**Kick-off: overhead manipulator with a telescoping column**

An integrator needs a manipulator that hangs under a customer's existing pair of crane bridges. One operator uses it to pick up heavy parts, turn them over and set them into machines. Other sites will follow with different load holders, so everything below the column must unbolt as one unit.

**Load and motion**
- 136 kg, on a base up to 400 x 300 mm, with its centre up to 180 mm above the support. It must stay secured when turned over.
- Lift travel at least 1,350 mm, at 140 mm/s or more, with a placing speed below 50 mm/s.
- Load centre at least 650 mm out from the column.
- Endless turning about the column, by hand.
- Powered roll of 90° to either side, a quarter turn within 7 s.
- Tilt from level to upright. Tilt is set once per job.
- No hand setting may need more than 120 N.
- Handhold height adjustable by at least 500 mm. The handhold must take 700 N.

**Site**
- Four trolleys with 3/4 inch pins, on 1,134 x 1,132 mm centres. Their eyes need a 40 mm gap.
- At most 500 mm above the pins, and 1,900 mm below them when raised.
- The bridges carry 550 kg, load included.
- 230 V three-phase from an L15-20 outlet, with 1,370 W allotted.
- Indoors, with workshop dust.

**Safety**
- Loss of power leaves the load where it is. Nothing restarts until someone presses start.
- Finger gaps to ISO 13854 where the column closes.

**Business**
- 40 machines a year, middle-priced: cost counts, but not ahead of service life.
- We are a steel fabrication and machining shop. There is no budget for moulds or casting patterns, and we don't build circuit boards.

# The design

**1. What the load does to the machine**

I design for a load centre 200 mm above the platen, not 180. The worst pose is the platen upright, which puts the load 868 + 302 = 1,170 mm from the column. That gives 136 x 9.81 x 1.17 = 1.56 kN m. Arm and platen bring it to about 1.85 kN m.

About 190 kg of machine hangs on the lift with the load, so the static pull is (136 + 190) x 9.81 = 3.2 kN.

**2. Two sliding tubes instead of one**

One sliding tube is simpler. With 1,350 mm of travel and 333 mm between its guides' centres, it needs about 1,730 mm of closed column. The tool below would then reach about 2,250 mm under the pins, against 1,900 allowed, and the hoist needs the space above. Two tubes of 762 mm stroke give 1,524 mm and fit.

The tubes are 168, 139.4 and 114 mm across, all with 6 mm walls. The outer one is S235, the sliding ones S355. The inner tube's section modulus is 52 cm³, so 1.85 kN m bends the plain tube with about 35 MPa.

**3. Hoist over the bore**

A hoist beside the column saves headroom but needs two wheels to turn the chain. Hung in a cage above the column, it pulls straight down the bore and stands 424 mm above the pins, so I keep the direct pull.

A bought chain hoist has a brake, limit switches and a two-speed 900 W motor. Geared 52:1 for 500 kg, it would give 4.9 kN at 163 mm/s, but an upright load asks about 5.0 kN at full stroke. I take it geared 58:1 and rated 550 kg. It gives 4.9 x 163/147 = 5.4 kN at 147 mm/s, and a quarter of that speed on its slow winding.

**4. Guides that run dry**

Each sliding tube has an acetal ring at its head and runs through a PTFE-lined steel bush in the mouth of the tube around it. At full stroke the inner pair is 333 mm apart, centre to centre, so each guide carries 1.85 / 0.333 = 5.6 kN. A bronze key in a milled groove stops each tube turning, and felt wipers keep dust out of the mouths.

Left free, the middle tube would hang up and then drop. A 2.5 mm rope runs from the head plate round a sheave on that tube to the inner tube, and holds it at half the stroke.

No flange at the foot is wider than the inner tube. That leaves 33 mm under the tube mouths when closed, against the 25 mm for fingers. Beside the outer tube, the heads of the motor's bolts leave 26 mm; with the uprights 6 mm closer in, it would be under 22. The pendant is parked straight down, because on a slant it would leave about 14.

**5. A frame on the trolley pins**

Two long tubes lie on the pin lines and two cross tubes carry the column between them. A diagonal cross would need skewed joints at the clevises.

The worst corner carries 1.15 kN of weight plus 1.85 / 1.60 = 1.15 kN from the overhang. At the cross tube, 439 mm in, that is 1.01 kN m on 9.3 cm³, or 109 MPa in 40 x 50 x 5 S355 tube. The cross tubes both bend and twist; their stress has yet to be worked out.

**6. Endless slew, with power through it**

Two 32011 taper bearings sit inside the inner tube's foot, round a hollow spindle. A cable loop outside would need a turn stop. Instead, a spring reel feeds cable down the bore to a twelve-way slip-ring collector, and a second cable leaves through the spindle.

The tool hangs on four M12 screws on a 64 mm square round a 50 mm pilot. This is the integrator's changeover joint.

**7. Roll by oil**

The load's lever about the roll axis peaks at 318 mm, at 18° of tilt. That is 425 N m, or about 435 with the platen's own weight; with the platen level it is 415. An electric drive at 3 rev/min needs a reduction of several hundred to one and its own brake. A rack-and-pinion actuator has a housing 72 mm deep, and its end caps stop it at 180°.

Its 50 mm piston on a 33 mm radius gives 1,963 mm² x 8 MPa x 0.033 m x 0.9, or about 465 N m. At 1.2 l/min it turns 18°/s. Counterbalance valves hold the load, and a burst valve in each port covers a failed hose.

The roll shaft runs in 6010 and 6012 bearings, 228 mm apart. Their walls are screwed and dowelled to milled lands, because welding would pull them out of line.

**8. Tilt by handwheel**

Powered tilt would take hoses or a power cable across the roll joint, and a motor of its own would exceed the power allotment unless locked out too, all for a setting made once per job. A handwheel drives a self-locking 50:1 worm gearbox and a duplex chain on 15 and 38 teeth.

The upright load asks 414 N m. On the large sprocket's 76.9 mm radius that is 5.4 kN, a fifth of the chain's 27.8 kN. The gearbox sees 414 x 15/38 = 163 N m of its 200. A gearbox at the tip would need the full 414 N m and put more than this one's 10.8 kg at the arm's end.

The price is 32 turns of the wheel for 90°. A limiter slips at 11 N m, which is 193 N m at the gearbox's output. The chain then pulls 193 / 0.0305 = 6.3 kN, over the 6 kN the gearbox's shaft may take, so the limiter must be set lower or the gearbox changed.

**9. Handholds and controls**

The handlebar swings 108° in seven notches. With 800 N on the grips, the latch rod carries 800 x 425/76 = 4.5 kN, 15 mm from its support. That is 395 MPa in a 12 mm rod, so it is heat-treated 42CrMo4 with no cross hole.

The main contactor holds itself in and drops out on a stop or a loss of mains. All controls are bought units.

**Making forty a year**
- Plates: laser-cut, mostly S235, tapped or milled where needed. The platen is bent on the brake.
- Frame, cage, arm and uprights: sawn tube, welded and powder-coated.
- Outer tube: honed after its flange and gussets are welded on.
- Arm plate and cheeks: reamed after welding, the cheeks in line.
- Shafts, housings, bushes and rings: turned, with bearing seats ground.
- Bought: hoist, reel, collector, power pack, actuator, gearbox, chain, bearings and electrics. Our own parts need no moulds, patterns or circuit boards.

**Assembly and service**
1. Weld and coat the structures.
2. Build the slew unit into the inner tube, then add bushes, rings, middle tube, sheave and outer tube.
3. Mount reel and upper box on the frame. Bolt column and head plate to it, set the rope just slack, fit the cage and pin the chain.
4. Bolt the root to the spindle, then fit its side plates and front cover. Slide in the finished arm, then fit rear bearing and actuator.
5. Fit bottom plate, lower box and handlebar. Wire, fill, bleed and proof-load.

The slew bearings are greased through a nipple reached with the column lowered. A jack screw tightens the tilt chain.

**Check against the brief**

| Target | Verdict |
|---|---|
| 136 kg through the full lift | Level met by estimate: 4.4 kN against 5.4 rated. Upright at full stroke not shown: of about 5.0 kN, 5.0 - 3.2 = 1.8 is estimated guide friction, so the pull is still to be measured; above 5.4, guides or hoist must change |
| Base 400 x 300, centre at 180 | Met: 470 wide, 351 flat, 200 |
| Load secured | Missed: the load is secured only when strapped, and nothing stops the roll of a loose one. The cheeks have strap slots. Switches on platen and straps must block the roll of a loaded platen until both straps are tight; what senses a tight strap, and how its lead crosses the tilt and roll joints, has to be worked out. The handwheel can still tip a loose load over the platen's 55 mm lip, so a sign on the arm above it calls for the straps first |
| Travel, speeds | Met: 1,524 mm (1,350 asked), 147 and 37 mm/s (140 and 50) |
| Load centre 650 out | Met: 767 at the least, platen level |
| Endless slew | Met; hand force to be tested |
| Roll | Range met, 90° each way. By calculation 5 s a quarter turn with 7% torque in hand, before the pressure lost in hoses and valves. That loss must be worked out; to be tested at full load |
| Tilt, level to upright | Range met; the tilt bearing is to be tested under full load, see below |
| Hand force 120 N | Estimated 90 N at the handwheel, 107 when it slips; to be tested |
| Handhold | Met: 628 mm (500 asked); latch sized for 800 N (700), at 395 of its steel's 900 MPa |
| Trolley pins | Centres and 20 mm holes met. The 40 mm gap has no reserve for a tube 0.5 mm narrow, so the tabs must be set wider |
| Height | Met: 424 above (500 allowed), about 1,680 below with the pendant cord (1,900) |
| 550 kg | Met: 300 kg budgeted; my tally is nearer 334, so 470 with the load. To be weighed |
| Supply | With both motors running it would be missed: the rated powers, 900 + 370 + 100 = 1,370 W, leave no reserve, and the motors' real draw will be higher. So the lift and roll buttons lock each other out through break contacts. The hoist alone fits if its motor is 900/1,270 = 71% efficient, to be measured |
| Power loss, restart | Met by brake, valves, worm and contactor; to be tested |
| Finger gap | Met under the tube mouths: 33 mm. Not assured beside the outer tube: 26 leaves 1 mm for the welded uprights' lean, so they must move out |
| Unbolts as a unit | Met, once the front cover is unscrewed, the side plates are off and the cable is disconnected |
| Middle price | Not costed; needs quotes and shop hours |
| Service life, dust | Not shown: guide wear must be worked out from the buyer's daily lifts, and the head plate's opening needs a dust shield |

Weak spots:
- The hoist clutch slips at 5.9 kN. It protects the structure but won't refuse a load well over 136 kg: without guide friction it passes 5,900/9.81 - 190 = 411 kg, too much for the bridges. This protection is missed: load-measuring trolley pins must stop the lift between 470 and 550 kg in all. They would replace the pins in the customer's trolleys, so the buyer has to agree, and their amplifier and wiring have to be worked out. The model that follows has neither these pins nor the strap switches, and both hold up its release.
- The tilt bearing beside the chain sees about 8 kN with the platen upright, and about 9 kN when the arm is also partly rolled. That is over a 6006's static rating of 8.3 kN, so it is a 6206, rated at 11.2 kN, in a 70 mm cartridge. It turns only by hand, but it has to be checked for dents after proof-loading.

design.py (build123d, millimetres) builds the pieces and their assembly, and ends with product, the parts list, where each made piece names the folder of its shop programs. Its other words: bodies: what moves as one, the first standing still; joins: how the copies of a body hold; joints: a tree, each at 0 in the pose drawn; stops: copies that meet at the end of a range; loops: pins that close a linkage; couples: gears, screws, belts and cables; springs: their two ends; cables: drawn only; order: each copy with the way it comes from, and how far; show: about six seconds of the product at work; stands: false if it is held, hung or bolted down; mounted: what a wall, door or bench holds; carries: the load of its use; yearly: how many are made in a year; spec: the ratings, loads, sizes and flows of such a product; drives: what moves each axis; tools: tool points with their payload. Part 1 of 5:

FILE: design.py
"""Overhead manipulator with a telescoping column, drawn hanging as it works and fully raised."""
from functools import cache
from math import acos, asin, atan2, ceil, cos, degrees, hypot, pi, radians, sin, tan

from build123d import *


# ---------------------------------------------------------------- axes
HEIGHT = 1574  # middle of the frame over the raised tool's lowest point; installed, the floor lies one stroke further down
STAGE = 762  # stroke of each of the two sliding tubes
SLEW, ROLL, TILT, LEAN = 4, 45, 14, 12
ROLL_SWING, TILT_SWING = 180, 90
DROP = 1310  # frame to roll axis
TILT_X = 868  # column to tilt axis
PAYLOAD, LOAD_HEIGHT = 136, 200  # kg, and the most that its centre may lie over the platen's face

# ---------------------------------------------------------------- frame and cage, from the frame's middle
FRAME_L, FRAME_SPAN, CROSS_X, SHORT_Y = 1220, 1132, 128, 122
FRAME_TUBE = (40, 50, 5, 7.5)  # width, height, wall, corner
FRAME_W, FRAME_TOP = FRAME_TUBE[0], FRAME_TUBE[1] / 2
PLATE, CAP = 6, 3
TAB_W, TAB_H, TAB_CORNER, TAB_HOLE, HANG_Z = 86, 124, 20, 20, 62
SIDE_X = CROSS_X + FRAME_W / 2
BOX_PLATE, REEL_PLATE = (210, 195, 6), (180, 280, 8)  # width, drop, thickness
CAGE_TUBE = (35, 35, 3, 5)
CAGE_W, CAGE_X, CAGE_Y, CAGE_TOP = CAGE_TUBE[0], 124, 143, 450
PAD_W, PAD_L, PAD_T, PAD_BOLT = 45, 80, 12, 40
CAGE_BASE, CAGE_BEAM_Z = FRAME_TOP + PAD_T + PLATE, CAGE_TOP - CAGE_W / 2
CAGE_BAR_L = 2 * (CAGE_Y - CAP) + CAGE_W
HANGER_X, HANGER_Z, HANGER_BOLT_Y = -32, CAGE_TOP + CAGE_W / 2, 40
STEADY_X, STEADY_Z = 58, 200
CORD_D, TIE_Y, TIE_BAND, CORD_OVER_FOOT = 13, (-530, -380, -166), (4.8, 1.2), (-160, 68)  # the mains cord is tied along a cross tube

# ---------------------------------------------------------------- column
OUTER, MIDDLE, INNER = (168, 6), (139.4, 6), (114, 6)  # diameter, wall; the sliding tubes are ground from 5 1/2 and 4 1/2 inch
MOUTH, STAGE_MOUTH = -1137, -1139
OUTER_L, MIDDLE_L, INNER_L = FRAME_TOP - MOUTH - 1, 1163, 1142
FLANGE_D, FLANGE_T, FLANGE_BOLT = 250, 12, 72
FLANGE_Z = -FRAME_TOP - PLATE - FLANGE_T
HEAD_D, HEAD_OPENING, GUSSET, COLUMN_SPACER = 256, (76, 50), (34, 60), (25, 5)
HEAD_COLLAR_L = 75
PIN_ACCESS, COLLAR_GAP = 32, (-12, 48)  # a hole for the lift pin, and the angles of the gap for its nut and the cable
WIPER_T, WIPER_SQUEEZE, BUSH_L, RING_L, RING_PROUD, COLLAR_L = 6, 2.5, 54, 30, 1, 25
BUSH_PLAY, RING_PLAY, SEAT_PLAY, LINER_T, BOND = 0.3, 0.4, 0.2, 1, 0.04
KEY_W, KEY_H, KEY_L, KEY_PLAY, KEY_SINK, GROOVE_DEPTH, GROOVE_Z = 12, 6, 30, 0.3, 0.3, 3, (16, 814)
GUIDE_SCREWS, GUIDE_SINK, INNER_SINK = (45, 135, 225, 315), 1.1, 1.5
BUSH_SCREW_Z = WIPER_T + BUSH_L / 2
MIDDLE_COLLAR_Z = MOUTH - STAGE_MOUTH + WIPER_T + BUSH_L + STAGE  # over the sliding tubes' mouths
INNER_COLLAR_Z = WIPER_T + BUSH_L + STAGE
LUG_T, LUG_NECK, LUG_SEAT, LIFT_PIN_Z = 12, 44, 40, 65
LIFT_PIN, LIFT_PIN_HOLE, CLEVIS_W = (16, 30), 16.2, 29.5  # the pin's plain shoulder is longer than the clevis is wide

# ---------------------------------------------------------------- the rope that keeps the middle tube at half the stroke
ROPE_D, ROPE_X, ROPE_EYE_Z, ROPE_EYE = 2.5, -23, 33, (14, 4, 40)  # eye: diameter, thickness, reach
SHEAVE_R, SHEAVE_W, SHEAVE_Y, SHEAVE_Z, SHEAVE_RIM = 25, 10, 11, -820, 3
STRUT, STRUT_TAIL, CARRIER_T, KEEPER = (12, 25), 42, 12, (4, 24)
ROPE_STUD_L, ROPE_STUD_PROUD, AXLE_PLAY = 40, 14, 1

# ---------------------------------------------------------------- rollers that turn the reel's cable down the column's bore
CABLE_LINE, CABLE_WAY = (26, 30), 24  # where it passes the head plate, and the width of its notch there
GUIDE_T, GUIDE_Z, GUIDE_BEND = 12, 60, 90
GUIDE_ROLLER, ROLLER_ANGLES = (34, 22, 19), range(48, 181, 33)  # roller: rim, root, width

# ---------------------------------------------------------------- slew bearing and collector, from the inner tube's mouth
SLEW_BEARING = (55, 90, 23)  # 32011
SLEW_SEAL = (68, 90, 10)
HOUSING_FLANGE, HOUSING_L, HOUSING_BORE, HOUSING_PLAY = (INNER[0], 10), 186, 80, 0.08
SLEW_BEARING_Z, HOUSING_SCREW_Z, NIPPLE_Z, HOUSING_TURN = (2, 144), (55, 125), 90, GUIDE_SCREWS[0]
SHEAR_HOLE, SHEAR_SEAT = 13.2, 8.7  # for an M8 cap screw's head, and its depth under the inner tube's skin
# Neither flange is wider than the inner tube, so 33 mm stay free under the tubes' mouths; ISO 13854 asks 25 for fingers
SPINDLE_FLANGE, SPINDLE_BOLT, SPIGOT = (INNER[0], 22), 32, (50, 6)
SPINDLE_BORE, GLAND_THREAD = 18.5, 10  # the core of M20 x 1.5, and the thread's depth
LOCKNUT, FINE = (50, 70, 11), 1.5  # KM10, M50 x 1.5
TAB_WASHER_T, TAB_SLOT = 1.25, (7, 3)  # MB10; the spindle's slot: width, depth
LID_T, LID_SKIRT, LID_HOLE, LID_PLAY, LID_SINK = 6, (76, 14), 48, 0.1, 0.6  # skirt: bore, length
COLLECTOR, COLLECTOR_SCREW, CORD_GRIP_AT = (86, 78), 22, (19, 22)
DRIVE_PIN, DRIVE_PIN_X, DRIVE_PIN_PROUD = (5, 16), -17, 7

# ---------------------------------------------------------------- root, from where column and roll axis cross
ROOT_REAR, ROOT_FRONT, ROOT_HALF, ROOT_TOP, ROOT_BOTTOM = -150, 138, 74, 138, -87
DECK_T, SIDE_T, WALL_T, FRONT_WALL_X = 15, 12, 25, 95
SIDE_SCREWS = [(x, z) for x in (-137, 120) for z in (ROOT_TOP - DECK_T / 2, ROOT_BOTTOM + DECK_T / 2)]
BOTTOM_SCREW_Y, WALL_XS = 45, (ROOT_REAR + WALL_T / 2, FRONT_WALL_X - WALL_T / 2)
LAND, WALL_SCREW_Y, WALL_SCREW_SEAT = (40, 0.5), (-24, 0, 24), (14, 8.5)  # milled under the top plate for each wall; counterbore
DOWEL, DOWEL_Y, DOWEL_HOLE = (8, 20), 46, 14
GROMMET_AT, GROMMET_HOLE = (48, -50), 20
REAR_BEARING, FRONT_BEARING = (50, 80, 16), (60, 95, 18)  # 6010 and 6012
END_FLOAT = 0.6  # of the rear bearing in its seat
FRONT_COVER_T, FRONT_COVER_GAP, FRONT_COVER_Z = 3, 2, (-55, 105)
ROLL_END_D, ROLL_FLANGE, ROLL_FLANGE_X, ROLL_BOLT = 35, (116, 15), 110, 33
ROLL_PILOT, ARM_RELIEF = (25, 8), (70, 0.5)
ROLL_KEY, ROLL_KEYWAY, END_WASHER = (10, 8, 56), 5, (13, 45, 5)  # DIN 6885
ACTUATOR_L, ACTUATOR_TOP, ACTUATOR_END, ACTUATOR_CAP = 72, 90, 208, 68
ACTUATOR_SCREWS = [(s * y, z) for y, z in ((48, 10), (32, -38)) for s in (-1, 1)]
TIE_BOLT, PORT_THREAD = 24, 14  # the port is M14 x 1.5
RACK_Z, PISTON_D, PINION_MODULE, PINION_TEETH, RACK_HALF = 50, 50, 3, 22, 112
SADDLE = (62, 330, 20)
SADDLE_GAP, SADDLE_SCREW_Y, SADDLE_BOLT_Y = 2, 40, (-62, -40, 40, 62)
HANDLE_AT, HANDLE_SLANT, HANDLE_SPAN, HANDLE_RISE, HANDLE_REACH, HANDLE_D = (-30, 23), 29, 190, 70, 78, 22
HANDLE_FOOT = (46, 25, 9)
SIDE_HOLE_AT = (22, 12)
POST_TUBE = (25, 25, 3, 4)
POST_W, POST_X, POST_Y, POST_TOP = POST_TUBE[0], -116, 58, 762  # the motor bolts' heads pass the outer tube with 26 mm
POST_FOOT, FOOT_SCREW_Y = (58, 8), 32  # length, thickness
POST_BASE, CARRIER_X = ROOT_TOP + POST_FOOT[1], POST_X - POST_W / 2 - PLATE
MOTOR_PLATE_Z, MOTOR_PLATE_H, MOTOR_BOLT_DZ = 712, 100, 35
POST_SLEEVE = (14, 2.5)  # takes a motor bolt's squeeze across the upright
PACK_X = -218
LOWER_BOX, LOWER_BOX_Z, LOWER_RAILS = (150, 196, 98), 286, (27, -66)  # width, height, depth
LID_CLAMP_Y, LID_CLAMP_X = 56, 85
PENDANT_AT, PENDANT_SLANT = (POST_X, 262), 90

# ---------------------------------------------------------------- handlebar, from its pivot
PIVOT = (-268, 0, ROOT_BOTTOM + DECK_T / 2)
TONGUE_END, TONGUE_HALF, EAR_T, EAR_R, EAR_L, PIVOT_D, PIVOT_PLAY = -240, 42, 10, 20, 70, 16, 0.25
SECTOR_R, NOTCH_R, HORN_R, HORN_W, NOTCH_PITCH, NOTCHES = 80, 72, 86, 9, 18, 7
SECTOR_FORK = 45  # reaches over the tongue, and is welded along both its faces
RAIL_Y, RAIL_TAIL, BAR_R, CROSSBAR, GRIP = 66, 18, 425, (28, 2.5, 520), (35, 140)
RAIL_GAP = 2 * RAIL_Y - POST_W
BLOCK_R, BLOCK_H, SPACER_R, SPACER_T, SPACER_W = 91, 28, 310, 10, 20
LATCH_D, LATCH_PULL, LATCH_PLAY, LATCH_END = 12, 10, 0.5, 326
LATCH_COLLAR, SLEEVE = (18, 18), (25, 42, 16.5, 37)  # sleeve: diameter, length, bore, its depth
SPRING_D, SPRING_WIRE, SPRING_FREE, SPRING_COILS = 15.5, 1.2, 68, 9
SPRING_R, SPRING_L = BLOCK_R + LATCH_COLLAR[1], LATCH_PULL + SLEEVE[3]

# ---------------------------------------------------------------- arm, from the root's origin
ARM_TUBE = (100, 100, 5, 10)
ARM_HALF, ARM_PLATE_T, ARM_END = ARM_TUBE[0] / 2, 20, 920
ARM_PLATE_D = 140
ARM_PLATE_X = ROLL_FLANGE_X + ROLL_FLANGE[1]
ARM_START = ARM_PLATE_X + ARM_PLATE_T
OUTPUT_X, OUTPUT_Z, WORM_X, GEAR_Y = 235, -112, 63, 8
WORM_RATIO, WORM_MODULE, WORM_D, JOURNAL_D, OUTPUT_D = 50, 2, 19, 35, 28
GEAR_PAD, GEAR_PAD_X, GEAR_SCREW = (176, 140, 10), 16, (70, 60)
GEAR_SLIDE, GEAR_NOSE, GEAR_WINDOW = (-9, 4), WORM_X + 30, (80, 54)  # the gearbox slides by two links of chain
WHEEL_D, WHEEL_RIM, WHEEL_HUB_Z, WHEEL_DISH, WHEEL_SPOKES = 230, 24, -98, 51, (100, 220, 340)
WHEEL_HUB, SLIP_COLLAR, SLIP_BARREL, WORM_KEY = (60, 40), 12, 36, (6, 2.5)  # key: width, height over the shaft
CHAIN_PITCH, ROW_PITCH, ROLLER_D, SMALL_TEETH, LARGE_TEETH, CHAIN_Y = 12.7, 14.4, 7.9, 15, 38, 97  # ISO 606 08A-2
CENTRES, CHAIN_SLOPE = hypot(TILT_X - OUTPUT_X, OUTPUT_Z), degrees(atan2(-OUTPUT_Z, TILT_X - OUTPUT_X))
GUARD_R, GUARD_T, GUARD_BACK, GUARD_FRONT = (48, 88), 2, 74, 128
GUARD_TAPER = degrees(asin((GUARD_R[1] - GUARD_R[0]) / CENTRES))
GUARD_STATIONS, GUARD_BOSS, GUARD_STAY = (35, 335, 595), (10, 12), (420, 10)
LUG_STATION, ANGLE_W, ANGLE_T, ANGLE_LEGS, ANGLE_HOLES = 159, 64, 3, (32, 42), (23, 21)
CLAMP_X, CLAMP_L, CLAMP_HALF, CLAMP_T, STUD_AT, STUD_L = 472, 60, 72, 10, (20, 58), 140
JACK_LUG, JACK_X, JACK_Y, JACK_Z, JACK_L = (36, 44, 12), 448, -20, -86, 160
SPROCKET_T, HUB_L, SMALL_HUB, LARGE_HUB, SPROCKET_BOLT, OUTPUT_KEY = 7, 25, 44, 82, 18, 8
TILT_BEARING, AXLE_D, SHAFT_END = (30, 62, 16), 29.97, CHAIN_Y + 10  # 6206
CARTRIDGE, CARTRIDGE_PLAY, CARTRIDGE_FLANGE, CARTRIDGE_SCREW, SHIM_T = 70, 0.1, (96, 6), 29, 1
CHEEK_Y, CHEEK_T, CHEEK_R, CHEEK_TAIL = ARM_HALF + CARTRIDGE_FLANGE[1] + SHIM_T, 15, 34, 170
STRAP_X, STRAP_SLOT = -15, (32, 5)  # for a 25 mm lashing strap
PLATEN_W, PLATEN_REAR, PLATEN_NOSE, PLATEN_Z, PLATEN_LIP, PLATEN_BEND = 470, -283, 82, 96, 61, 8
LIP_SCREW_Y, LIP_SCREW_Z = 218, 46
REST, REST_AT, REST_SCREW = (98, 50), (751, 12), 30
STOP_BAR, STOP_BAR_X = (25, 16), 38
NAMEPLATE, NAMEPLATE_AT, NAMEPLATE_SCREW = (82, 42, 1), (257, 7), 36
STRAP_SIGN, STRAP_SIGN_SCREW = (100, 60, 1), 44  # above the handwheel

# ---------------------------------------------------------------- hoist, reel and upper box
HOIST_Z, HOIST_W, HOIST_H, HOIST_CORNER = 365, 210, 150, 22
COVER_END, CASE_START, CASE_END, MOTOR_END, COWL_END = -327, -185, 55, 150, 190
MOTOR_SECTION = (144, 132)
POCKET_R, LINK_PITCH, LINK_D, LINK_W = 24, 15, 5, 17
HOIST_STAGES = ((0.8, 16, 129), (1.25, 14, 100))  # module, pinion, wheel
LAY_Y = POCKET_R - HOIST_STAGES[1][0] * sum(HOIST_STAGES[1][1:]) / 2
ROTOR_Y = LAY_Y + HOIST_STAGES[0][0] * sum(HOIST_STAGES[0][1:]) / 2
HOIST_BEARING, STATOR_D = (15, 32, 9), 112
HOIST_SEATS = ((-81, LAY_Y), (-81, POCKET_R), (16, POCKET_R), (46, LAY_Y), (46, ROTOR_Y), (141, ROTOR_Y))
HOIST_GLANDS = [(-160, y, -HOIST_H / 2) for y in (-45, 65)]
REEL_AT, REEL_R, REEL_FLANGES, REEL_DRUM_R, REEL_GLAND = (336, 0, -165), 160, (-38, 72), 95, (-64, -130, 10)
REEL_SCREWS = [(y, z) for y in (15, 70) for z in (-54, 54)]
REEL_CABLE = 13
REEL_TURNS, SLIP_RINGS, SLIP_PITCH = 6, 12, 7
UPPER_BOX, UPPER_BOX_Z, UPPER_SEAM = (170, 200, 150), -55, 90
BOX_WALL, BOX_GLAND_X, BOX_GLAND_Z = 1.5, (55, 0, -55), (32, 110, 110)
TRANSFORMER_AT, TRANSFORMER_FOOT, TRANSFORMER_SCREW = (-20, -60), 3, (34, 28)
DIN_RAIL, LOWER_RAIL_L = (35, 7.5), 130  # EN 60715
UPPER_RAIL, TERMINAL_RAIL = (-8, 33, 146), (53, -56, 56)  # x, y, length
# Poles, their pitch, height and depth; each device has 25 mm free before the ends that take its wires
MAIN_FUSES, PRIMARY_FUSES, CONTACTOR, OVERLOAD, RELAY = (3, 18, 80, 70), (2, 18, 80, 70), (4, 11, 58, 73), (3, 15, 88, 74), (1, 16, 76, 66)
TERMINAL, TERMINAL_WAYS, TERMINAL_ROW, ENTRY_Z = (4.2, 48, 33), 13, 12, 23  # pitch, height, depth; wires enter terminals from the front
UPPER_EARTH, LOWER_EARTH, LID_EARTH, TAG_T = (44, -90), (-36, -28), (-45, -70), 1
PLUG_AT = (282, -406, 45)

# ---------------------------------------------------------------- fasteners
PITCH = {3: 0.5, 4: 0.7, 5: 0.8, 6: 1, 8: 1.25, 10: 1.5, 12: 1.75}
CLEAR = {3: 3.4, 4: 4.5, 5: 5.5, 6: 6.6, 8: 9, 10: 11, 12: 13.5}
FLATS = {6: 10, 8: 13, 10: 16, 12: 18}
TIGHT = 0.02  # interference of the ground and bored bearing seats
SLIDING = 0.02  # play of the bearing rings that slide on or in their seats
LEAD_IN = 0.5  # on pilots and pins
BLIND = {6: 14, 8: 16, 10: 18, 12: 22}  # depth of blind threads
HUB_KEYWAY = 3.3  # DIN 6885, for keys 8 and 10 wide
SUNK_HEAD = 2.24  # ISO 10642 head over thread diameter

X, Y, Z = Vector(1, 0, 0), Vector(0, 1, 0), Vector(0, 0, 1)
BASE = (Align.CENTER, Align.CENTER, Align.MIN)
CUT = Mode.SUBTRACT
BOTH = (-1, 1)


# ================================================================ features
def at(point=(0, 0, 0), up=Z, along=None):
    return Plane(origin=point, x_dir=along, z_dir=up).location


def polar(r, angle):
    return Vector(r * cos(radians(angle)), r * sin(radians(angle)))


def square(x, y=None):
    return [(i * x, j * (y or x)) for i in BOTH for j in BOTH]


def rod(d, start, way, length, mode=Mode.ADD):
    with Locations(at(start, way)):
        Cylinder(d / 2, length, align=BASE, mode=mode)


def hexagon(flats, start, way, length, mode=Mode.ADD):
    with BuildSketch(Plane(start, z_dir=way)) as outline:
        RegularPolygon(flats / 2, 6, major_radius=False)
    extrude(outline.sketch, length, mode=mode)


def block(xs, ys, zs, corner=0, about=Axis.Z, mode=Mode.ADD):
    low, size = [min(s) for s in (xs, ys, zs)], [abs(b - a) for a, b in (xs, ys, zs)]
    solid = Solid.make_box(*size, Plane(low))
    add(solid.fillet(corner, solid.edges().filter_by(about)) if corner else solid, mode=mode)


def hole(d, start, way, depth):
    rod(d, start, way, depth, CUT)


def tapped(d, start, way):
    """A blind thread, with its core hole three pitches deeper."""
    hole(d, start, way, BLIND[d])
    hole(d - PITCH[d], start, way, BLIND[d] + 3 * PITCH[d])


def lead_in(d, start, way):
    with Locations(at(start, way)):
        Cone(d / 2 + LEAD_IN, d / 2, LEAD_IN, align=BASE, mode=CUT)


def gallery(d, *points):
    """A passage, drilled from each point to the next."""
    for start, end in zip(points, points[1:]):
        way = Vector(end) - Vector(start)
        hole(d, Vector(start) - way.normalized(), way, way.length + 2)


def countersunk(d, start, way, depth, sink=0):
    hole(CLEAR[d], start, way, depth)
    rim = SUNK_HEAD * d / 2 + sink
    with Locations(at(start, way)):
        Cone(rim, CLEAR[d] / 2, rim - CLEAR[d] / 2, align=BASE, mode=CUT)


def holes(d, points):
    with Locations(*points):
        Circle(d / 2, mode=CUT)


def outline(*points, mode=Mode.ADD):
    """A polygon, whichever way round its corners are listed."""
    points = [Vector(p) for p in points]
    turn = sum(a.cross(b).Z for a, b in zip(points, points[1:] + points[:1]))
    Polygon(*(points if turn > 0 else points[::-1]), align=None, mode=mode)


def convex(points):
    """The outline that a band takes round the points."""
    points, corners = sorted((Vector(p).X, Vector(p).Y) for p in points), []
    for row in (points, points[::-1]):
        side = []
        for p in map(Vector, row):
            while len(side) > 1 and (side[-1] - side[-2]).cross(p - side[-1]).Z < 0.01:
                side.pop()
            side.append(p)
        corners += side[:-1]
    return Wire.make_polygon(corners)


def turned(*profile, axis=Plane.XY, mode=Mode.ADD):
    """Revolves corners (diameter, z) or (diameter, z, chamfer) about the plane's normal."""
    corners, points = [Vector(p[0] / 2, p[1]) for p in profile], []
    for k, corner in enumerate(corners):
        sides = (corners[k - 1], corners[(k + 1) % len(corners)]) if len(profile[k]) > 2 else ()
        points += [corner + (side - corner).normalized() * profile[k][2] for side in sides] or [corner]
    with BuildSketch(Plane(axis.origin, axis.x_dir, -axis.y_dir)) as section:
        outline(*points)
    revolve(section.sketch, Axis(axis.origin, axis.z_dir), mode=mode)


def ring(bore, d, z0, z1, lead=0, axis=Plane.XY):
    edge = (lead,) if lead else ()
    turned((bore, z0, *edge), (d, z0, *edge), (d, z1, *edge), (bore, z1, *edge), axis=axis)


def box_tube(section, z0, z1):
    w, h, wall, corner = section
    with BuildSketch(Plane.XY.offset(z0)) as profile:
        RectangleRounded(w, h, corner)
        RectangleRounded(w - 2 * wall, h - 2 * wall, corner - wall, mode=CUT)
    extrude(profile.sketch, z1 - z0)


def mitre(z, end):
    split(bisect_by=Plane((0, 0, z), z_dir=(-1, 0, end)), keep=Keep.BOTTOM)


def radial(d, z, turn=0):
    """The guide screws' places round a diameter, each with the way in."""
    return [(polar(d / 2, a - turn) + Z * z, polar(-1, a - turn)) for a in GUIDE_SCREWS]


def bore_of(tube):
    return tube[0] - 2 * tube[1]


def keyway(d, width, depth, z0, z1):
    block((0, d / 2 + depth), (-width / 2, width / 2), (z0, z1), mode=CUT)


def gear(module, teeth, plane, width, phase=0):
    """Involute spur teeth; phase 0 puts a tooth on the plane's x axis, 0.5 a gap."""
    pitch_r = module * teeth / 2
    base_r, involute = pitch_r * cos(radians(20)), lambda a: tan(a) - a
    half = lambda r: degrees((pi / 2 - 0.2) / teeth + involute(radians(20)) - involute(acos(min(base_r / r, 1))))
    radii = [pitch_r + module * k for k in (-1.25, -0.3, 0.3, 0.85)] if teeth < 30 else [pitch_r - 1.25 * module, pitch_r + 0.8 * module]
    flanks = [(r, -half(r)) for r in radii] + [(r, half(r)) for r in radii[::-1]]
    with BuildSketch(plane) as wheel:
        outline(*[polar(r, a + (k + phase) * 360 / teeth) for k in range(teeth) for r, a in flanks])
    extrude(wheel.sketch, width)


def along_x(x, y=0, z=0):
    return Plane((x, y, z), x_dir=Y, z_dir=X)


ALONG_Y = Plane((0, 0, 0), x_dir=Z, z_dir=Y)


@cache
def flat(length, width, thickness, corner=0, drilled=()):
    """A rectangular plate on z = 0, with holes (diameter, x, y)."""
    with BuildPart() as plate:
        with BuildSketch():
            RectangleRounded(length, width, corner) if corner else Rectangle(length, width)
            for d, x, y in drilled:
                holes(d, [(x, y)])
        extrude(amount=thickness)
    return plate.part


def pattern(d, points):
    return tuple((d, x, y) for x, y in points)


@cache
def tube_length(section, length):
    with BuildPart() as tube:
        box_tube(section, 0, length)
    return tube.part


def tube_cap(section):
    return flat(section[0] - 2, section[1] - 2, CAP, section[3] - 1)


@cache
def sleeve(bore, d, length):
    with BuildPart() as piece:
        ring(bore, d, 0, length)
    return piece.part


# ================================================================ standard parts
@cache
def make_cap_screw(d, length):
    head, socket = {5: (8.5, 4), 6: (10, 5), 8: (13, 6), 10: (16, 8), 12: (18, 10)}[d]
    with BuildPart() as screw:
        turned((0, -length), (d, -length, 0.6), (d, 0), (head, 0), (head, d, d / 10), (0, d))
        hexagon(socket, Z * d, -Z, 0.55 * d, CUT)
    return screw.part


@cache
def make_hex_bolt(d, length):
    with BuildPart() as bolt:
        turned((0, -length), (d, -length, 0.6), (d, 0), (0, 0))
        hexagon(FLATS[d], (0, 0, 0), Z, {6: 4, 8: 5.3, 10: 6.4, 12: 7.5}[d])
    return bolt.part


@cache
def make_sunk_screw(d, length):
    with BuildPart() as screw:
        turned((0, -length), (d, -length, 0.6), (d, (1 - SUNK_HEAD) * d / 2), (SUNK_HEAD * d, 0), (0, 0))
        hexagon({4: 2.5, 5: 3, 6: 4, 8: 5}[d], (0, 0, 0), -Z, 0.4 * d, CUT)
    return screw.part


@cache
def make_button_screw(d, length):
    head, high = {3: 5.7, 4: 7.6, 5: 9.5, 6: 10.5, 8: 14}[d], 0.55 * d
    with BuildPart() as screw:
        turned((0, -length), (d, -length, d / 10), (d, 0), (head, 0), (head, 0.15 * high), (0.8 * head, 0.65 * high), (0.5 * head, high), (0, high))
        hexagon({3: 2, 4: 2.5, 5: 3, 6: 4, 8: 5}[d], Z * high, -Z, 0.35 * d, CUT)
    return screw.part


@cache
def make_set_screw(d, length):
    with BuildPart() as screw:
        turned((0, -length), (d, -length, 0.6), (d, 0), (0, 0))
        hexagon(d / 2, (0, 0, 0), -Z, d / 2, CUT)
    return screw.part


@cache
def make_nut(d):
    """With a nylon insert."""
    high, collar = {8: 6.8, 12: 10.8}[d], 0.94 * FLATS[d]
    with BuildPart() as nut:
        hexagon(FLATS[d], (0, 0, 0), Z, high)
        turned((0, high), (collar, high), (collar, high + 0.3 * d, d / 10), (0, high + 0.3 * d))
        hole(d, (0, 0, 0), Z, 2 * high)
    return nut.part


@cache
def make_plain_nut(d):
    high = {6: 5.2, 12: 10.8}[d]
    with BuildPart() as nut:
        hexagon(FLATS[d], (0, 0, 0), Z, high)
        hole(d, (0, 0, 0), Z, high)
    return nut.part


@cache
def make_shoulder_screw(d, length):
    """ISO 7379; its shoulder stands on z = 0."""
    thread_d, thread_l, head, high, socket = {8: (6, 11, 13, 5.5, 4), 16: (12, 18, 24, 11, 8)}[d]
    with BuildPart() as screw:
        turned((0, -thread_l), (thread_d, -thread_l, 0.6), (thread_d, 0), (d - 0.03, 0), (d - 0.03, length), (head, length), (head, length + high, 0.6), (0, length + high))
        hexagon(socket, Z * (length + high), -Z, 0.6 * high, CUT)
    return screw.part


@cache
def make_grease_nipple():
    """DIN 3405 A, M8: the flush kind."""
    with BuildPart() as nipple:
        turned((0, -6), (8, -6, 0.6), (8, 0), (0, 0))
        hexagon(9, (0, 0, 0), Z, 3)
        turned((0, -6), (2, -6), (2, 1), (6, 3), (0, 3), mode=CUT)
    return nipple.part


@cache
def make_pin(d, length):
    with BuildPart() as pin:
        turned((0, -length), (d, -length, 0.4), (d, 0, 0.4), (0, 0))
    return pin.part


@cache
def make_dowel(d, length):
    """ISO 2338, standing on z = 0."""
    with BuildPart() as dowel:
        turned((0, 0), (d, 0, LEAD_IN), (d, length, LEAD_IN), (0, length))
    return dowel.part


@cache
def make_key(width, high, length):
    with BuildPart() as key:
        with BuildSketch():
            SlotOverall(length, width)
        extrude(amount=high)
    return key.part


@cache
def make_bearing_ring(size, outer, taper=0):
    bore, d, width = size
    race = bore + 0.32 * (d - bore)
    with BuildPart() as piece:
        if outer:
            turned((race + taper + 0.1, 0), (d, 0, 0.5), (d, width, 0.5), (race - taper + 0.1, width))
        else:
            turned((bore, 0, 0.5), (race + taper, 0), (race - taper, width), (bore, width, 0.5))
    return piece.part


@cache
def make_gland(d):
    """Cable gland with a thread of 1.5 pitch: M20 grips 8 to 14 mm, M16 grips 5 to 10."""
    with BuildPart() as gland:
        turned((0, -6), (d, -6), (d, 8), (d + 5, 8), (d + 5, d + 8, 4), (0, d + 8))
        hexagon(d + 4, (0, 0, 0), Z, 5)
        hexagon(d + 4, Z * 8, Z, d / 2)
        hole(d - 6, Z * (d + 8), -Z, d + 14)
    return gland.part


@cache
def make_cord_grip():
    """An M20 gland with a wire mesh that closes on the cable as it is pulled."""
    with BuildPart() as grip:
        add(make_gland(20))
        turned((14, 28), (17, 28), (14.6, 98), (13.2, 98))
    return grip.part


@cache
def make_earth_tag():
    with BuildPart() as tag:
        rod(10, (0, 0, 0), Z, TAG_T)
        block((0, 12), (-2, 2), (0, TAG_T))
        rod(4.4, (8, 0, 2.2), X, 8)
        hole(3, (8, 0, 2.2), X, 8)
        hole(5.3, (0, 0, 0), Z, TAG_T)
    return tag.part


# ================================================================ frame
def make_long_tube():
    return tube_length(FRAME_TUBE, FRAME_L - 2 * CAP)


def make_cross_tube():
    return tube_length(FRAME_TUBE, FRAME_SPAN - FRAME_W)


def make_short_tube():
    return tube_length(FRAME_TUBE, 2 * CROSS_X - FRAME_W)


def make_frame_cap():
    return tube_cap(FRAME_TUBE)


@cache
def make_hanger_tab():
    """Two of these form a clevis for a trolley's 3/4 inch load pin."""
    foot = -HANG_Z - FRAME_TOP
    with BuildPart() as tab:
        with BuildSketch() as blank:
            with Locations((0, foot + TAB_H / 2)):
                Rectangle(TAB_W, TAB_H)
            chamfer(blank.vertices().group_by(Axis.Y)[-1], TAB_CORNER)
            fillet(blank.vertices().filter_by(lambda v: v.Y > 0), 12)
            holes(TAB_HOLE, [(0, 0)])
        extrude(amount=PLATE)
    return tab.part


def make_centre_plate():
    """Its hole clears the weld on top of the column's flange."""
    return flat(2 * SIDE_X - 10, 2 * SHORT_Y + FRAME_W - 10, PLATE, 4, ((OUTER[0] + 12, 0, 0), *pattern(CLEAR[12], square(FLANGE_BOLT))))


def rail_screws(x, y, length):
    return [(x + s * length / 4, y) for s in BOTH]


def transformer_screws():
    return [(TRANSFORMER_AT[0] + x, TRANSFORMER_AT[1] + y) for x, y in square(*TRANSFORMER_SCREW)]


def upper_box_screws():
    return transformer_screws() + rail_screws(*UPPER_RAIL) + rail_screws(*TERMINAL_RAIL) + [UPPER_EARTH]


def make_box_plate():
    rise = UPPER_BOX_Z - FRAME_TOP + BOX_PLATE[1] / 2
    return flat(*BOX_PLATE, 4, pattern(5, [(x, y + rise) for x, y in upper_box_screws()]))


@cache
def make_reel_plate():
    width, drop, thick = REEL_PLATE
    with BuildPart() as plate:
        with BuildSketch():
            with Locations((0, FRAME_TOP - drop / 2 - REEL_AT[2])):
                RectangleRounded(width, drop, 6)
        extrude(amount=thick)
        for point in REEL_SCREWS:
            countersunk(8, point, Z, thick)
    return plate.part


def make_cage_pad():
    return flat(PAD_L, PAD_W, PAD_T, 4, ((10, PAD_BOLT / 2, 0),))


CORD_ON_TUBE = (-CROSS_X, FRAME_TOP + CORD_D / 2)


@cache
def make_cable_tie(over_foot):
    """Round a cross tube and the cord, about the tube's axis; the innermost one takes in a foot of the cage."""
    (width, thick), (x, z) = TIE_BAND, CORD_OVER_FOOT if over_foot else CORD_ON_TUBE
    cord, r = Vector(x + CROSS_X, z), CORD_D / 2 + (4.5 if over_foot else 0.6)
    with BuildPart() as tie:
        with BuildSketch():
            foot = [(CROSS_X - CAGE_X + s * (PAD_W / 2 + 1), h) for s in BOTH for h in (FRAME_TOP - 1, CAGE_BASE + 1)] * over_foot
            loop = convex([*square(FRAME_W / 2, FRAME_TOP), *foot, *[cord + polar(r, a) for a in range(0, 360, 45)]])
            add(Face(loop.offset_2d(thick), [loop]))
            with Locations((-FRAME_W / 2 - 3, 0)):
                Rectangle(5, 7)
        extrude(amount=width / 2, both=True)
    return tie.part


# ================================================================ hoist cage
def make_cage_foot():
    return flat(PAD_L, PAD_W, PLATE, 4, ((CLEAR[10], PAD_BOLT / 2, 0),))


@cache
def make_cage_post():
    length = CAGE_BEAM_Z - CAGE_BASE
    with BuildPart() as post:
        box_tube(CAGE_TUBE, 0, length + CAGE_W)
        mitre(length, 1)
    return post.part


@cache
def make_cage_beam():
    with BuildPart() as beam:
        box_tube(CAGE_TUBE, -CAGE_W, 2 * CAGE_X + CAGE_W)
        mitre(0, -1)
        mitre(2 * CAGE_X, 1)
    return beam.part


@cache
def make_hanger_beam():
    with BuildPart() as beam:
        Box(CAGE_W, CAGE_W, 2 * CAGE_Y + CAGE_W)  # solid, for the hoist's bolts
        for s in BOTH:
            hole(CLEAR[12], (CAGE_W / 2, 0, s * HANGER_BOLT_Y), -X, CAGE_W)
    return beam.part


def make_steady_bar():
    return tube_length(CAGE_TUBE, CAGE_BAR_L)


def make_steady_stub():
    return tube_length(CAGE_TUBE, CAGE_X - STEADY_X - CAGE_W)


def make_cage_cap():
    return tube_cap(CAGE_TUBE)


# ================================================================ column
@cache
def column_tube(tube, length, bushed=False, slides=False, rows=(), greased=False):
    """One with a bush is countersunk for it; one that slides has a groove for the key; rows of four holes are (diameter, z)."""
    d, wall = tube
    with BuildPart() as piece:
        ring(bore_of(tube), d, 0, length)
        if bushed:
            for start, way in radial(d, BUSH_SCREW_Z):
                countersunk(5, start, way, wall + 1, GUIDE_SINK)
        if slides:
            with BuildSketch(Plane((0, d / 2, sum(GROOVE_Z) / 2), x_dir=Z, z_dir=Y)):
                SlotCenterToCenter(GROOVE_Z[1] - GROOVE_Z[0], KEY_W + KEY_PLAY)
            extrude(amount=-GROOVE_DEPTH, mode=CUT)
        for size, z in rows:
            for start, way in radial(d, z):
                hole(size, start, way, wall + 1)
        if greased:
            hole(SHEAR_HOLE, *radial(d, NIPPLE_Z)[0], wall + 1)
    return piece.part


def ring_z(length):
    return length + RING_PROUD - RING_L


def make_outer_tube():
    return column_tube(OUTER, OUTER_L, bushed=True)


def make_middle_tube():
    return column_tube(MIDDLE, MIDDLE_L, bushed=True, slides=True, rows=((5, MIDDLE_COLLAR_Z + COLLAR_L / 2), (CLEAR[5], ring_z(MIDDLE_L) + RING_L / 2)))


def make_inner_tube():
    rows = [(SHEAR_HOLE, z) for z in HOUSING_SCREW_Z] + [(5, INNER_COLLAR_Z + COLLAR_L / 2), (5, ring_z(INNER_L) + RING_L / 2)]
    return column_tube(INNER, INNER_L, slides=True, rows=tuple(rows), greased=True)


@cache
def make_column_flange():
    with BuildPart() as flange:
        with BuildSketch():
            Circle(FLANGE_D / 2)
            holes(OUTER[0] + SEAT_PLAY, [(0, 0)])
            holes(CLEAR[12], square(FLANGE_BOLT))
        extrude(amount=FLANGE_T)
    return flange.part


ROPE_EYE_Y, ROPE_STUD_Y, HEAD_TOP = SHEAVE_Y - SHEAVE_R, SHEAVE_Y + SHEAVE_R, FRAME_TOP + FLANGE_T


@cache
def make_head_plate():
    with BuildPart() as plate:
        with BuildSketch():
            Circle(HEAD_D / 2)
            RectangleRounded(*HEAD_OPENING, 8, mode=CUT)
            with Locations((CABLE_LINE[0], CABLE_LINE[1] - CABLE_WAY / 2)):
                RectangleRounded(CABLE_WAY, 2 * CABLE_WAY, 8, mode=CUT)
            holes(CLEAR[6], [(ROPE_X, ROPE_STUD_Y)])
            holes(CLEAR[12], square(FLANGE_BOLT))
        extrude(amount=FLANGE_T)
    return plate.part


@cache
def make_head_collar():
    """Carries the column on above the frame, round the chain's clevis."""
    with BuildPart() as collar:
        ring(bore_of(OUTER), OUTER[0], 0, HEAD_COLLAR_L)
        with BuildSketch():
            outline((0, 0), *[polar(OUTER[0], a) for a in COLLAR_GAP])
        extrude(amount=HEAD_COLLAR_L, mode=CUT)
        hole(PIN_ACCESS, (-OUTER[0] / 2, 0, LIFT_PIN_Z - HEAD_TOP), X, OUTER[0] / 2)
    return collar.part


def make_column_spacer():
    d, wall = COLUMN_SPACER
    return sleeve(d - 2 * wall, d, FRAME_TUBE[1])


@cache
def make_gusset():
    out, down = GUSSET
    with BuildPart() as gusset:
        with BuildSketch():
            outline((0, -6), (0, -down), (4, -down), (out, -4), (out, 0), (6, 0))
        extrude(amount=PLATE)
    return gusset.part


def guide_rollers():
    """In the guide plate: five inside the cable's bend, and a keeper outside it where the cable comes from the reel."""
    gap = (GUIDE_ROLLER[1] + REEL_CABLE) / 2
    return [polar(GUIDE_BEND - gap, a) for a in ROLLER_ANGLES] + [polar(GUIDE_BEND + gap, ROLLER_ANGLES[0])]


@cache
def make_guide_plate():
    """About the centre of the cable's bend; it stands on the head plate and is welded along both sides."""
    foot, rim, first = HEAD_TOP - GUIDE_Z, GUIDE_BEND - 6, ROLLER_ANGLES[0]
    keeper = [polar(GUIDE_BEND + 30, first) + polar(s * 12, first + 90) for s in BOTH]
    with BuildPart() as plate:
        with BuildSketch() as blank:
            outline((-rim, foot), (0, foot), *keeper, *[polar(rim + 4, a) for a in (100, 132, 164)])
            fillet(blank.vertices().filter_by(lambda v: v.Y > 0), 10)
            holes(6, guide_rollers())
        extrude(amount=GUIDE_T)
    return plate.part


@cache
def make_guide_roller():
    rim, root, width = GUIDE_ROLLER
    with BuildPart() as roller:
        ring(8.1, rim, -width / 2, width / 2, 0.5)
        Torus(root / 2 + REEL_CABLE / 2 + 1, REEL_CABLE / 2 + 1, mode=CUT)
    return roller.part


def key_floor(slider):
    """The radius at which a key lies in its bush."""
    return slider[0] / 2 - GROOVE_DEPTH + KEY_PLAY + KEY_H


@cache
def make_guide_key():
    """Screwed into a bush, it runs in the sliding tube's groove."""
    with BuildPart() as key:
        Box(KEY_H, KEY_W, KEY_L)
        hole(4, X * KEY_H / 2, -X, KEY_H)
    return key.part


def liner_d(slider):
    return slider[0] + BUSH_PLAY + 2 * LINER_T


@cache
def mouth_bush(tube, slider):
    d = bore_of(tube) - SEAT_PLAY
    with BuildPart() as bush:
        ring(liner_d(slider) + BOND, d, 0, BUSH_L, 0.6)
        keyway(slider[0], KEY_W + BOND, key_floor(slider) - slider[0] / 2, 0, BUSH_L)
        countersunk(4, (d / 2, 0, BUSH_L / 2), -X, 8, KEY_SINK)
        for start, way in radial(d, BUSH_L / 2):
            hole(5, start, way, 10)
    return bush.part


@cache
def make_liner(slider):
    """Bearing strip, bonded into its bush; it runs dry, and its ends leave room for the key."""
    with BuildPart() as liner:
        ring(slider[0] + BUSH_PLAY, liner_d(slider), 0, BUSH_L)
        keyway(slider[0], KEY_W + 1, 2 * LINER_T, 0, BUSH_L)
    return liner.part


@cache
def wiper(tube, slider):
    with BuildPart() as felt:
        ring(slider[0] - WIPER_SQUEEZE, bore_of(tube), 0, WIPER_T)
    return felt.part


def ring_d(tube):
    return bore_of(tube) - RING_PLAY


def collar_d(tube):
    return bore_of(tube) - 1


@cache
def screwed_ring(slider, d, length, sink=GUIDE_SINK):
    with BuildPart() as piece:
        ring(slider[0] + SEAT_PLAY, d, 0, length, 0.6)
        for start, way in radial(d, length / 2):
            countersunk(5, start, way, 10, sink)
    return piece.part


def make_outer_bush():
    return mouth_bush(OUTER, MIDDLE)


def make_middle_bush():
    return mouth_bush(MIDDLE, INNER)


def make_outer_wiper():
    return wiper(OUTER, MIDDLE)


def make_middle_wiper():
    return wiper(MIDDLE, INNER)


def make_middle_ring():
    return screwed_ring(MIDDLE, ring_d(OUTER), RING_L)


def make_inner_ring():
    return screwed_ring(INNER, ring_d(MIDDLE), RING_L, INNER_SINK)


def make_middle_collar():
    return screwed_ring(MIDDLE, collar_d(OUTER), COLLAR_L)


def make_inner_collar():
    return screwed_ring(INNER, collar_d(MIDDLE), COLLAR_L, INNER_SINK)


@cache
def make_lift_lug():
    shoulder = STAGE_MOUTH + INNER_L - LIFT_PIN_Z
    with BuildPart() as lug:
        with BuildSketch() as blank:
            Circle(LUG_NECK / 2)
            with Locations((0, shoulder / 2)):
                Rectangle(LUG_NECK, -shoulder)
            with Locations((0, shoulder - LUG_SEAT / 2)):
                Rectangle(bore_of(INNER) - 0.8, LUG_SEAT)
            fillet(blank.vertices().filter_by(lambda v: abs(v.Y - shoulder) < 0.1 and abs(v.X) < LUG_NECK * 0.6), 10)
            holes(LIFT_PIN_HOLE, [(0, 0)])
            holes(6, [(ROPE_EYE_Y, ROPE_EYE_Z - LIFT_PIN_Z)])
        extrude(amount=LUG_T)
    return lug.part


# The rope runs from the head plate down round the middle tube's sheave and up to the lift lug, so that tube hangs in its bight.
# Its stud is set to leave it just slack when the column is closed.
CARRIER_Z = STAGE_MOUTH + ring_z(MIDDLE_L) + RING_L / 2
STRUT_FACE = ROPE_X - SHEAVE_W / 2 - AXLE_PLAY
ROPE_SPACER_L, KEEPER_DROP = -ROPE_X - (LUG_T + ROPE_EYE[1]) / 2, SHEAVE_R + SHEAVE_RIM + 1 + KEEPER[0] / 2


@cache
def make_sheave_carrier():
    """In the middle tube's head, on the guide ring's screws; the strut is welded to the flat in its bore."""
    d = bore_of(MIDDLE) - RING_PLAY
    with BuildPart() as carrier:
        with BuildSketch():
            Circle(d / 2)
            with BuildSketch(mode=CUT):
                Circle(bore_of(INNER) / 2)
                split(bisect_by=Plane.YZ.offset(STRUT_FACE - STRUT[0]))
        extrude(amount=CARRIER_T)
        for start, way in radial(d, CARRIER_T / 2):
            hole(5, start, way, 14)
    return carrier.part


@cache
def make_sheave_strut():
    """Hangs down inside the inner tube; about the sheave's axis."""
    thick, width = STRUT
    with BuildPart() as strut:
        block((-thick, 0), (-width / 2, width / 2), (-STRUT_TAIL, CARRIER_Z + CARRIER_T / 2 + 4 - SHEAVE_Z))
        hole(6, (0, 0, 0), -X, thick)
        hole(KEEPER[0], Z * -KEEPER_DROP, -X, thick)
    return strut.part


@cache
def make_sheave():
    half, rim, root = SHEAVE_W / 2, 2 * (SHEAVE_R + SHEAVE_RIM), 2 * SHEAVE_R - ROPE_D
    with BuildPart() as sheave:
        turned((8.02, -half), (rim, -half, 0.5), (rim, -3), (root, -1), (root, 1), (rim, 3), (rim, half, 0.5), (8.02, half))
    return sheave.part


@cache
def make_rope_stud():
    with BuildPart() as stud:
        turned((0, 0), (6, 0, 0.6), (6, -ROPE_STUD_L), (5.5, -ROPE_STUD_L), (5.5, -ROPE_STUD_L - 28, 1), (0, -ROPE_STUD_L - 28))
        hole(ROPE_D, Z * (-ROPE_STUD_L - 28), Z, 24)
    return stud.part


@cache
def make_rope_eye():
    d, thick, reach = ROPE_EYE
    with BuildPart() as eye:
        rod(d, X * -thick / 2, X, thick)
        block((-thick / 2, thick / 2), (-2.5, 2.5), (-14, 0))
        rod(5.5, Z * -12, -Z, reach - 12)
        hole(6.2, X * -thick / 2, X, thick)
        hole(ROPE_D, Z * -reach, Z, 24)
    return eye.part


# ================================================================ slew bearing
LID_SCREW_Z = HOUSING_L - LID_SKIRT[1] / 2


@cache
def make_slew_housing():
    """Its spigot takes the overhang's moment; it hangs on eight screws' heads, which stand one third in it and two thirds in the tube.
    A ninth hole takes the grease nipple, which is reached with the column lowered."""
    (flange, lip), d, seat = HOUSING_FLANGE, bore_of(INNER) - HOUSING_PLAY, SLEW_BEARING[1] - TIGHT
    lower, upper = SLEW_BEARING_Z[0] + SLEW_BEARING[2], SLEW_BEARING_Z[1]
    with BuildPart() as housing:
        turned((seat, -lip, 0.8), (flange, -lip, 1), (flange, 0, 0.5), (d, 0), (d, HOUSING_L, 1), (seat, HOUSING_L, 0.8),
               (seat, upper), (HOUSING_BORE, upper), (HOUSING_BORE, lower), (seat, lower))
        for start, way in [side for z in HOUSING_SCREW_Z for side in radial(INNER[0], z, HOUSING_TURN)] + radial(INNER[0], NIPPLE_Z, HOUSING_TURN)[:1]:
            hole(SHEAR_HOLE, start, way, SHEAR_SEAT)
            hole(8, start, way, 20)
        for start, way in radial(d, LID_SCREW_Z, HOUSING_TURN):
            countersunk(4, start, way, 8, LID_SINK)
    return housing.part


SPINDLE_RISE = STAGE_MOUTH + DROP - ROOT_TOP  # root's top to the inner tube's mouth
CONE_TOP = SPINDLE_RISE + SLEW_BEARING_Z[1] + SLEW_BEARING[2]
LOCKNUT_Z = CONE_TOP + TAB_WASHER_T
SPINDLE_THREAD, TAB_SLOT_Z = (CONE_TOP, CONE_TOP + LOCKNUT[2] + 5), (CONE_TOP - 1, CONE_TOP + LOCKNUT[2] + 6)
DRIVE_PIN_AT, DRIVE_PIN_HOLE = Vector(DRIVE_PIN_X, 0, SPINDLE_THREAD[1]), DRIVE_PIN[1] - DRIVE_PIN_PROUD + 3

@cache
def make_spindle():
    """Both cones slide on, since the load turns with them. The collector's cable goes down its bore, and a pin in its end turns the collector."""
    (flange, thick), spigot, seat, shoulder = SPINDLE_FLANGE, SPIGOT[0] - 0.05, SLEW_BEARING[0] - SLIDING, SPINDLE_RISE + SLEW_BEARING_Z[0]
    with BuildPart() as spindle:
        turned((0, -SPIGOT[1]), (spigot, -SPIGOT[1], 1), (spigot, 0), (flange, 0, 1), (flange, thick, 1), (SLEW_SEAL[0], thick),
               (SLEW_SEAL[0], shoulder, 1), (seat, shoulder), (seat, CONE_TOP - 2, 0.5), (LOCKNUT[0], CONE_TOP - 2),
               (LOCKNUT[0], SPINDLE_THREAD[1], 1), (0, SPINDLE_THREAD[1]))
        for point in square(SPINDLE_BOLT):
            hole(12, point, Z, thick)
        with BuildSketch(Plane((LOCKNUT[0] / 2 - TAB_SLOT[1], 0, sum(TAB_SLOT_Z) / 2), x_dir=Z, z_dir=X)):
            SlotCenterToCenter(TAB_SLOT_Z[1] - TAB_SLOT_Z[0], TAB_SLOT[0])
        extrude(amount=10, mode=CUT)
        hole(SPINDLE_BORE, Z * -SPIGOT[1], Z, SPIGOT[1] + SPINDLE_THREAD[1])
        hole(20, Z * -SPIGOT[1], Z, GLAND_THREAD)
        hole(DRIVE_PIN[0] - TIGHT, DRIVE_PIN_AT, -Z, DRIVE_PIN_HOLE)
    return spindle.part


@cache
def make_tab_washer():
    """Its tongue lies in the spindle's slot; one tab is bent up into the nut once the bearings are set."""
    bore, thick = LOCKNUT[0] + 0.2, TAB_WASHER_T
    with BuildPart() as washer:
        turned((bore, 0), (63, 0), (73, 2.3), (73, 2.3 + thick), (63, thick), (bore, thick))
        with PolarLocations(36, 12, 15):
            Box(9, 11, 10, mode=CUT)
        block((-40, -31.5), (-6, 6), (0, 5), mode=CUT)
        block((-33.9, -30), (-2.5, 2.5), (0, thick))
        block((-33.9, thick - 33.9), (-2.5, 2.5), (0, 7))
        block((22.5, 26), (-3, 3), (0, thick))
    return washer.part


@cache
def make_housing_lid():
    """Shuts the housing over the locknut, and carries the collector and the reel's pull."""
    (bore, length), skirt, d = LID_SKIRT, SLEW_BEARING[1] - LID_PLAY, bore_of(INNER) - 2
    with BuildPart() as lid:
        turned((bore, -length, LEAD_IN), (skirt, -length, 0.8), (skirt, 0), (d, 0), (d, LID_T, 1), (LID_HOLE, LID_T, LEAD_IN), (LID_HOLE, 0), (bore, 0))
        for start, way in radial(skirt, -length / 2):
            hole(4, start, way, 10)
        for point in square(COLLECTOR_SCREW):
            countersunk(4, point, Z, LID_T)
    return lid.part


@cache
def make_collector_case():
    """Stands still in the inner tube, so the slew twists no cable and needs no stop."""
    d, length = COLLECTOR
    with BuildPart() as case:
        turned((30.2, 0), (d, 0, 1), (d, length, 0.5), (0, length), (0, length - 8), (d - 6, length - 8), (d - 6, 56), (50.4, 56), (50.4, 4), (30.2, 4))
        hole(20, (*CORD_GRIP_AT, length), -Z, 8)
        for point in square(COLLECTOR_SCREW):
            hole(4, point, Z, 9)
    return case.part


@cache
def make_collector_rotor():
    """Twelve rings on a hollow shaft, with a slotted disc for the drive pin."""
    rings = [(d, 4.2 + 4 * k + dz) for k in range(SLIP_RINGS) for d, dz in ((50, 0), (50, 3), (44, 3), (44, 4))]
    with BuildPart() as rotor:
        turned((14, -7), (44, -7, LEAD_IN), (44, -1), (30, -1), (30, 4.2), *rings, (14, rings[-1][1]))
        block((-22, DRIVE_PIN_X + 4), (-DRIVE_PIN[0] / 2 - 0.1, DRIVE_PIN[0] / 2 + 0.1), (-7, -1), mode=CUT)
    return rotor.part


@cache
def make_locknut():
    bore, d, thick = LOCKNUT
    with BuildPart() as nut:
        turned((bore, 0), (d - 7, 0), (d, 3), (d, thick), (bore, thick))
        with PolarLocations(d / 2, 4):
            Box(5, 6, 2 * thick, mode=CUT)
    return nut.part


@cache
def make_slew_seal():
    bore, d, width = SLEW_SEAL
    with BuildPart() as seal:
        turned((bore + 2, 0), (d, 0), (d, width), (d - 5, width), (d - 5, 2.5), (bore + 6, 2.5), (bore + 6, 8), (bore, 7))
    return seal.part


# ================================================================ root
def edge_threads(deck_z):
    for x, z in SIDE_SCREWS:
        if abs(z - deck_z) < DECK_T:
            for s in BOTH:
                tapped(8, (x, s * ROOT_HALF, DECK_T / 2), -Y * s)


def wall_points(ys, xs=WALL_XS):
    return [(x, y) for x in xs for y in ys]


WALL_TOP, DOWEL_YS = ROOT_TOP - DECK_T + LAND[1], (-DOWEL_Y, DOWEL_Y)
FOOT_SCREWS = [(POST_X, s * FOOT_SCREW_Y) for s in BOTH]
SADDLE_Z = ACTUATOR_TOP + SADDLE_GAP
SADDLE_BOLTS = [(y, SADDLE_Z + SADDLE[2] / 2) for y in SADDLE_BOLT_Y]


@cache
def make_top_plate():
    """The tool bolt plate: four M12 on a 64 square round a 50 H7 pilot. Its two lands and four dowel holes put the roll bearings in line."""
    with BuildPart() as plate:
        with BuildSketch():
            with Locations(((ROOT_FRONT + ROOT_REAR) / 2, 0)):
                Rectangle(ROOT_FRONT - ROOT_REAR, 2 * ROOT_HALF)
            holes(SPIGOT[0], [(0, 0)])
            holes(CLEAR[12], square(SPINDLE_BOLT))
            holes(CLEAR[8], wall_points(WALL_SCREW_Y))
            holes(DOWEL[0] + SLIDING, wall_points(DOWEL_YS))
            holes(8, FOOT_SCREWS)
        extrude(amount=DECK_T)
        for x in WALL_XS:
            block((x - LAND[0] / 2, x + LAND[0] / 2), (-ROOT_HALF, ROOT_HALF), (0, LAND[1]), mode=CUT)
        for y in WALL_SCREW_Y:  # the front wall's screws lie under the column's mouth
            hole(WALL_SCREW_SEAT[0], (WALL_XS[1], y, DECK_T), -Z, WALL_SCREW_SEAT[1])
        lead_in(SPIGOT[0], Z * DECK_T, -Z)
        edge_threads(ROOT_TOP)
    return plate.part


@cache
def make_bottom_plate():
    half = [(ROOT_FRONT, ROOT_HALF), (ROOT_REAR, ROOT_HALF), (ROOT_REAR - 30, TONGUE_HALF), (TONGUE_END, TONGUE_HALF)]
    with BuildPart() as plate:
        with BuildSketch():
            outline(*half, *[(x, -y) for x, y in half[::-1]])
            holes(CLEAR[10], [(x, s * BOTTOM_SCREW_Y) for x in WALL_XS for s in BOTH])
            holes(GROMMET_HOLE, [GROMMET_AT])
        extrude(amount=DECK_T)
        edge_threads(ROOT_BOTTOM)
    return plate.part


@cache
def make_grommet():
    d, length = GROMMET_HOLE + 0.4, DECK_T + 3
    with BuildPart() as grommet:
        turned((REEL_CABLE, 3, 1), (d + 6, 3, 1), (d + 6, 0), (d, 0), (d, -length, 1), (REEL_CABLE, -length, 1))
    return grommet.part


@cache
def bearing_wall(bearing, threads=(), bolts=(), end_float=0):
    """Screwed and dowelled under the top plate, with nothing welded to it; the outer ring slides into its seat."""
    low, seat, depth = ROOT_BOTTOM + DECK_T, bearing[1], bearing[2] + end_float
    with BuildPart() as wall:
        block((-ROOT_HALF, ROOT_HALF), (low, WALL_TOP), (0, WALL_T))
        turned((0, 0), (seat - 8, 0), (seat - 8, WALL_T - depth), (seat + SLIDING, WALL_T - depth), (seat + SLIDING, WALL_T - LEAD_IN), (seat + 2 * LEAD_IN, WALL_T), (0, WALL_T), mode=CUT)
        for s in BOTH:
            tapped(10, (s * BOTTOM_SCREW_Y, low, WALL_T / 2), Y)
        for y in WALL_SCREW_Y:
            tapped(8, (y, WALL_TOP, WALL_T / 2), -Y)
        for y in DOWEL_YS:
            hole(DOWEL[0] - TIGHT, (y, WALL_TOP, WALL_T / 2), -Y, DOWEL_HOLE)
        for d, points in ((8, threads), (CLEAR[10], bolts)):
            for point in points:
                hole(d, point, Z, WALL_T)
    return wall.part


def make_rear_wall():
    return bearing_wall(REAR_BEARING, tuple(ACTUATOR_SCREWS), tuple(SADDLE_BOLTS), END_FLOAT)


def make_front_wall():
    return bearing_wall(FRONT_BEARING)


@cache
def make_saddle():
    """Bolted to the rear wall, it stands clear of the actuator; two set screws are run down on that once it is bolted up."""
    length, width, thick = SADDLE
    with BuildPart() as saddle:
        with BuildSketch():
            with Locations((-length / 2, 0)):
                RectangleRounded(length, width, 3)
            holes(10, [(-ACTUATOR_L / 2, s * SADDLE_SCREW_Y) for s in BOTH])
        extrude(amount=thick)
        for y in SADDLE_BOLT_Y:
            tapped(10, (0, y, thick / 2), -X)
    return saddle.part


def handle_feet():
    return [Vector(HANDLE_AT) + polar(s * HANDLE_SPAN / 2, HANDLE_SLANT) for s in BOTH]


@cache
def make_side_plate():
    with BuildPart() as plate:
        with BuildSketch():
            with Locations(((ROOT_FRONT + ROOT_REAR) / 2, (ROOT_TOP + ROOT_BOTTOM) / 2)):
                RectangleRounded(ROOT_FRONT - ROOT_REAR, ROOT_TOP - ROOT_BOTTOM, 3)
            holes(CLEAR[8], SIDE_SCREWS + handle_feet())
            holes(6, [SIDE_HOLE_AT])
        extrude(amount=SIDE_T)
        for z in FRONT_COVER_Z:
            tapped(6, (ROOT_FRONT, z, SIDE_T / 2), -X)
    return plate.part


FRONT_COVER_SCREWS = [(s * (ROOT_HALF + SIDE_T / 2), z) for s in BOTH for z in FRONT_COVER_Z]
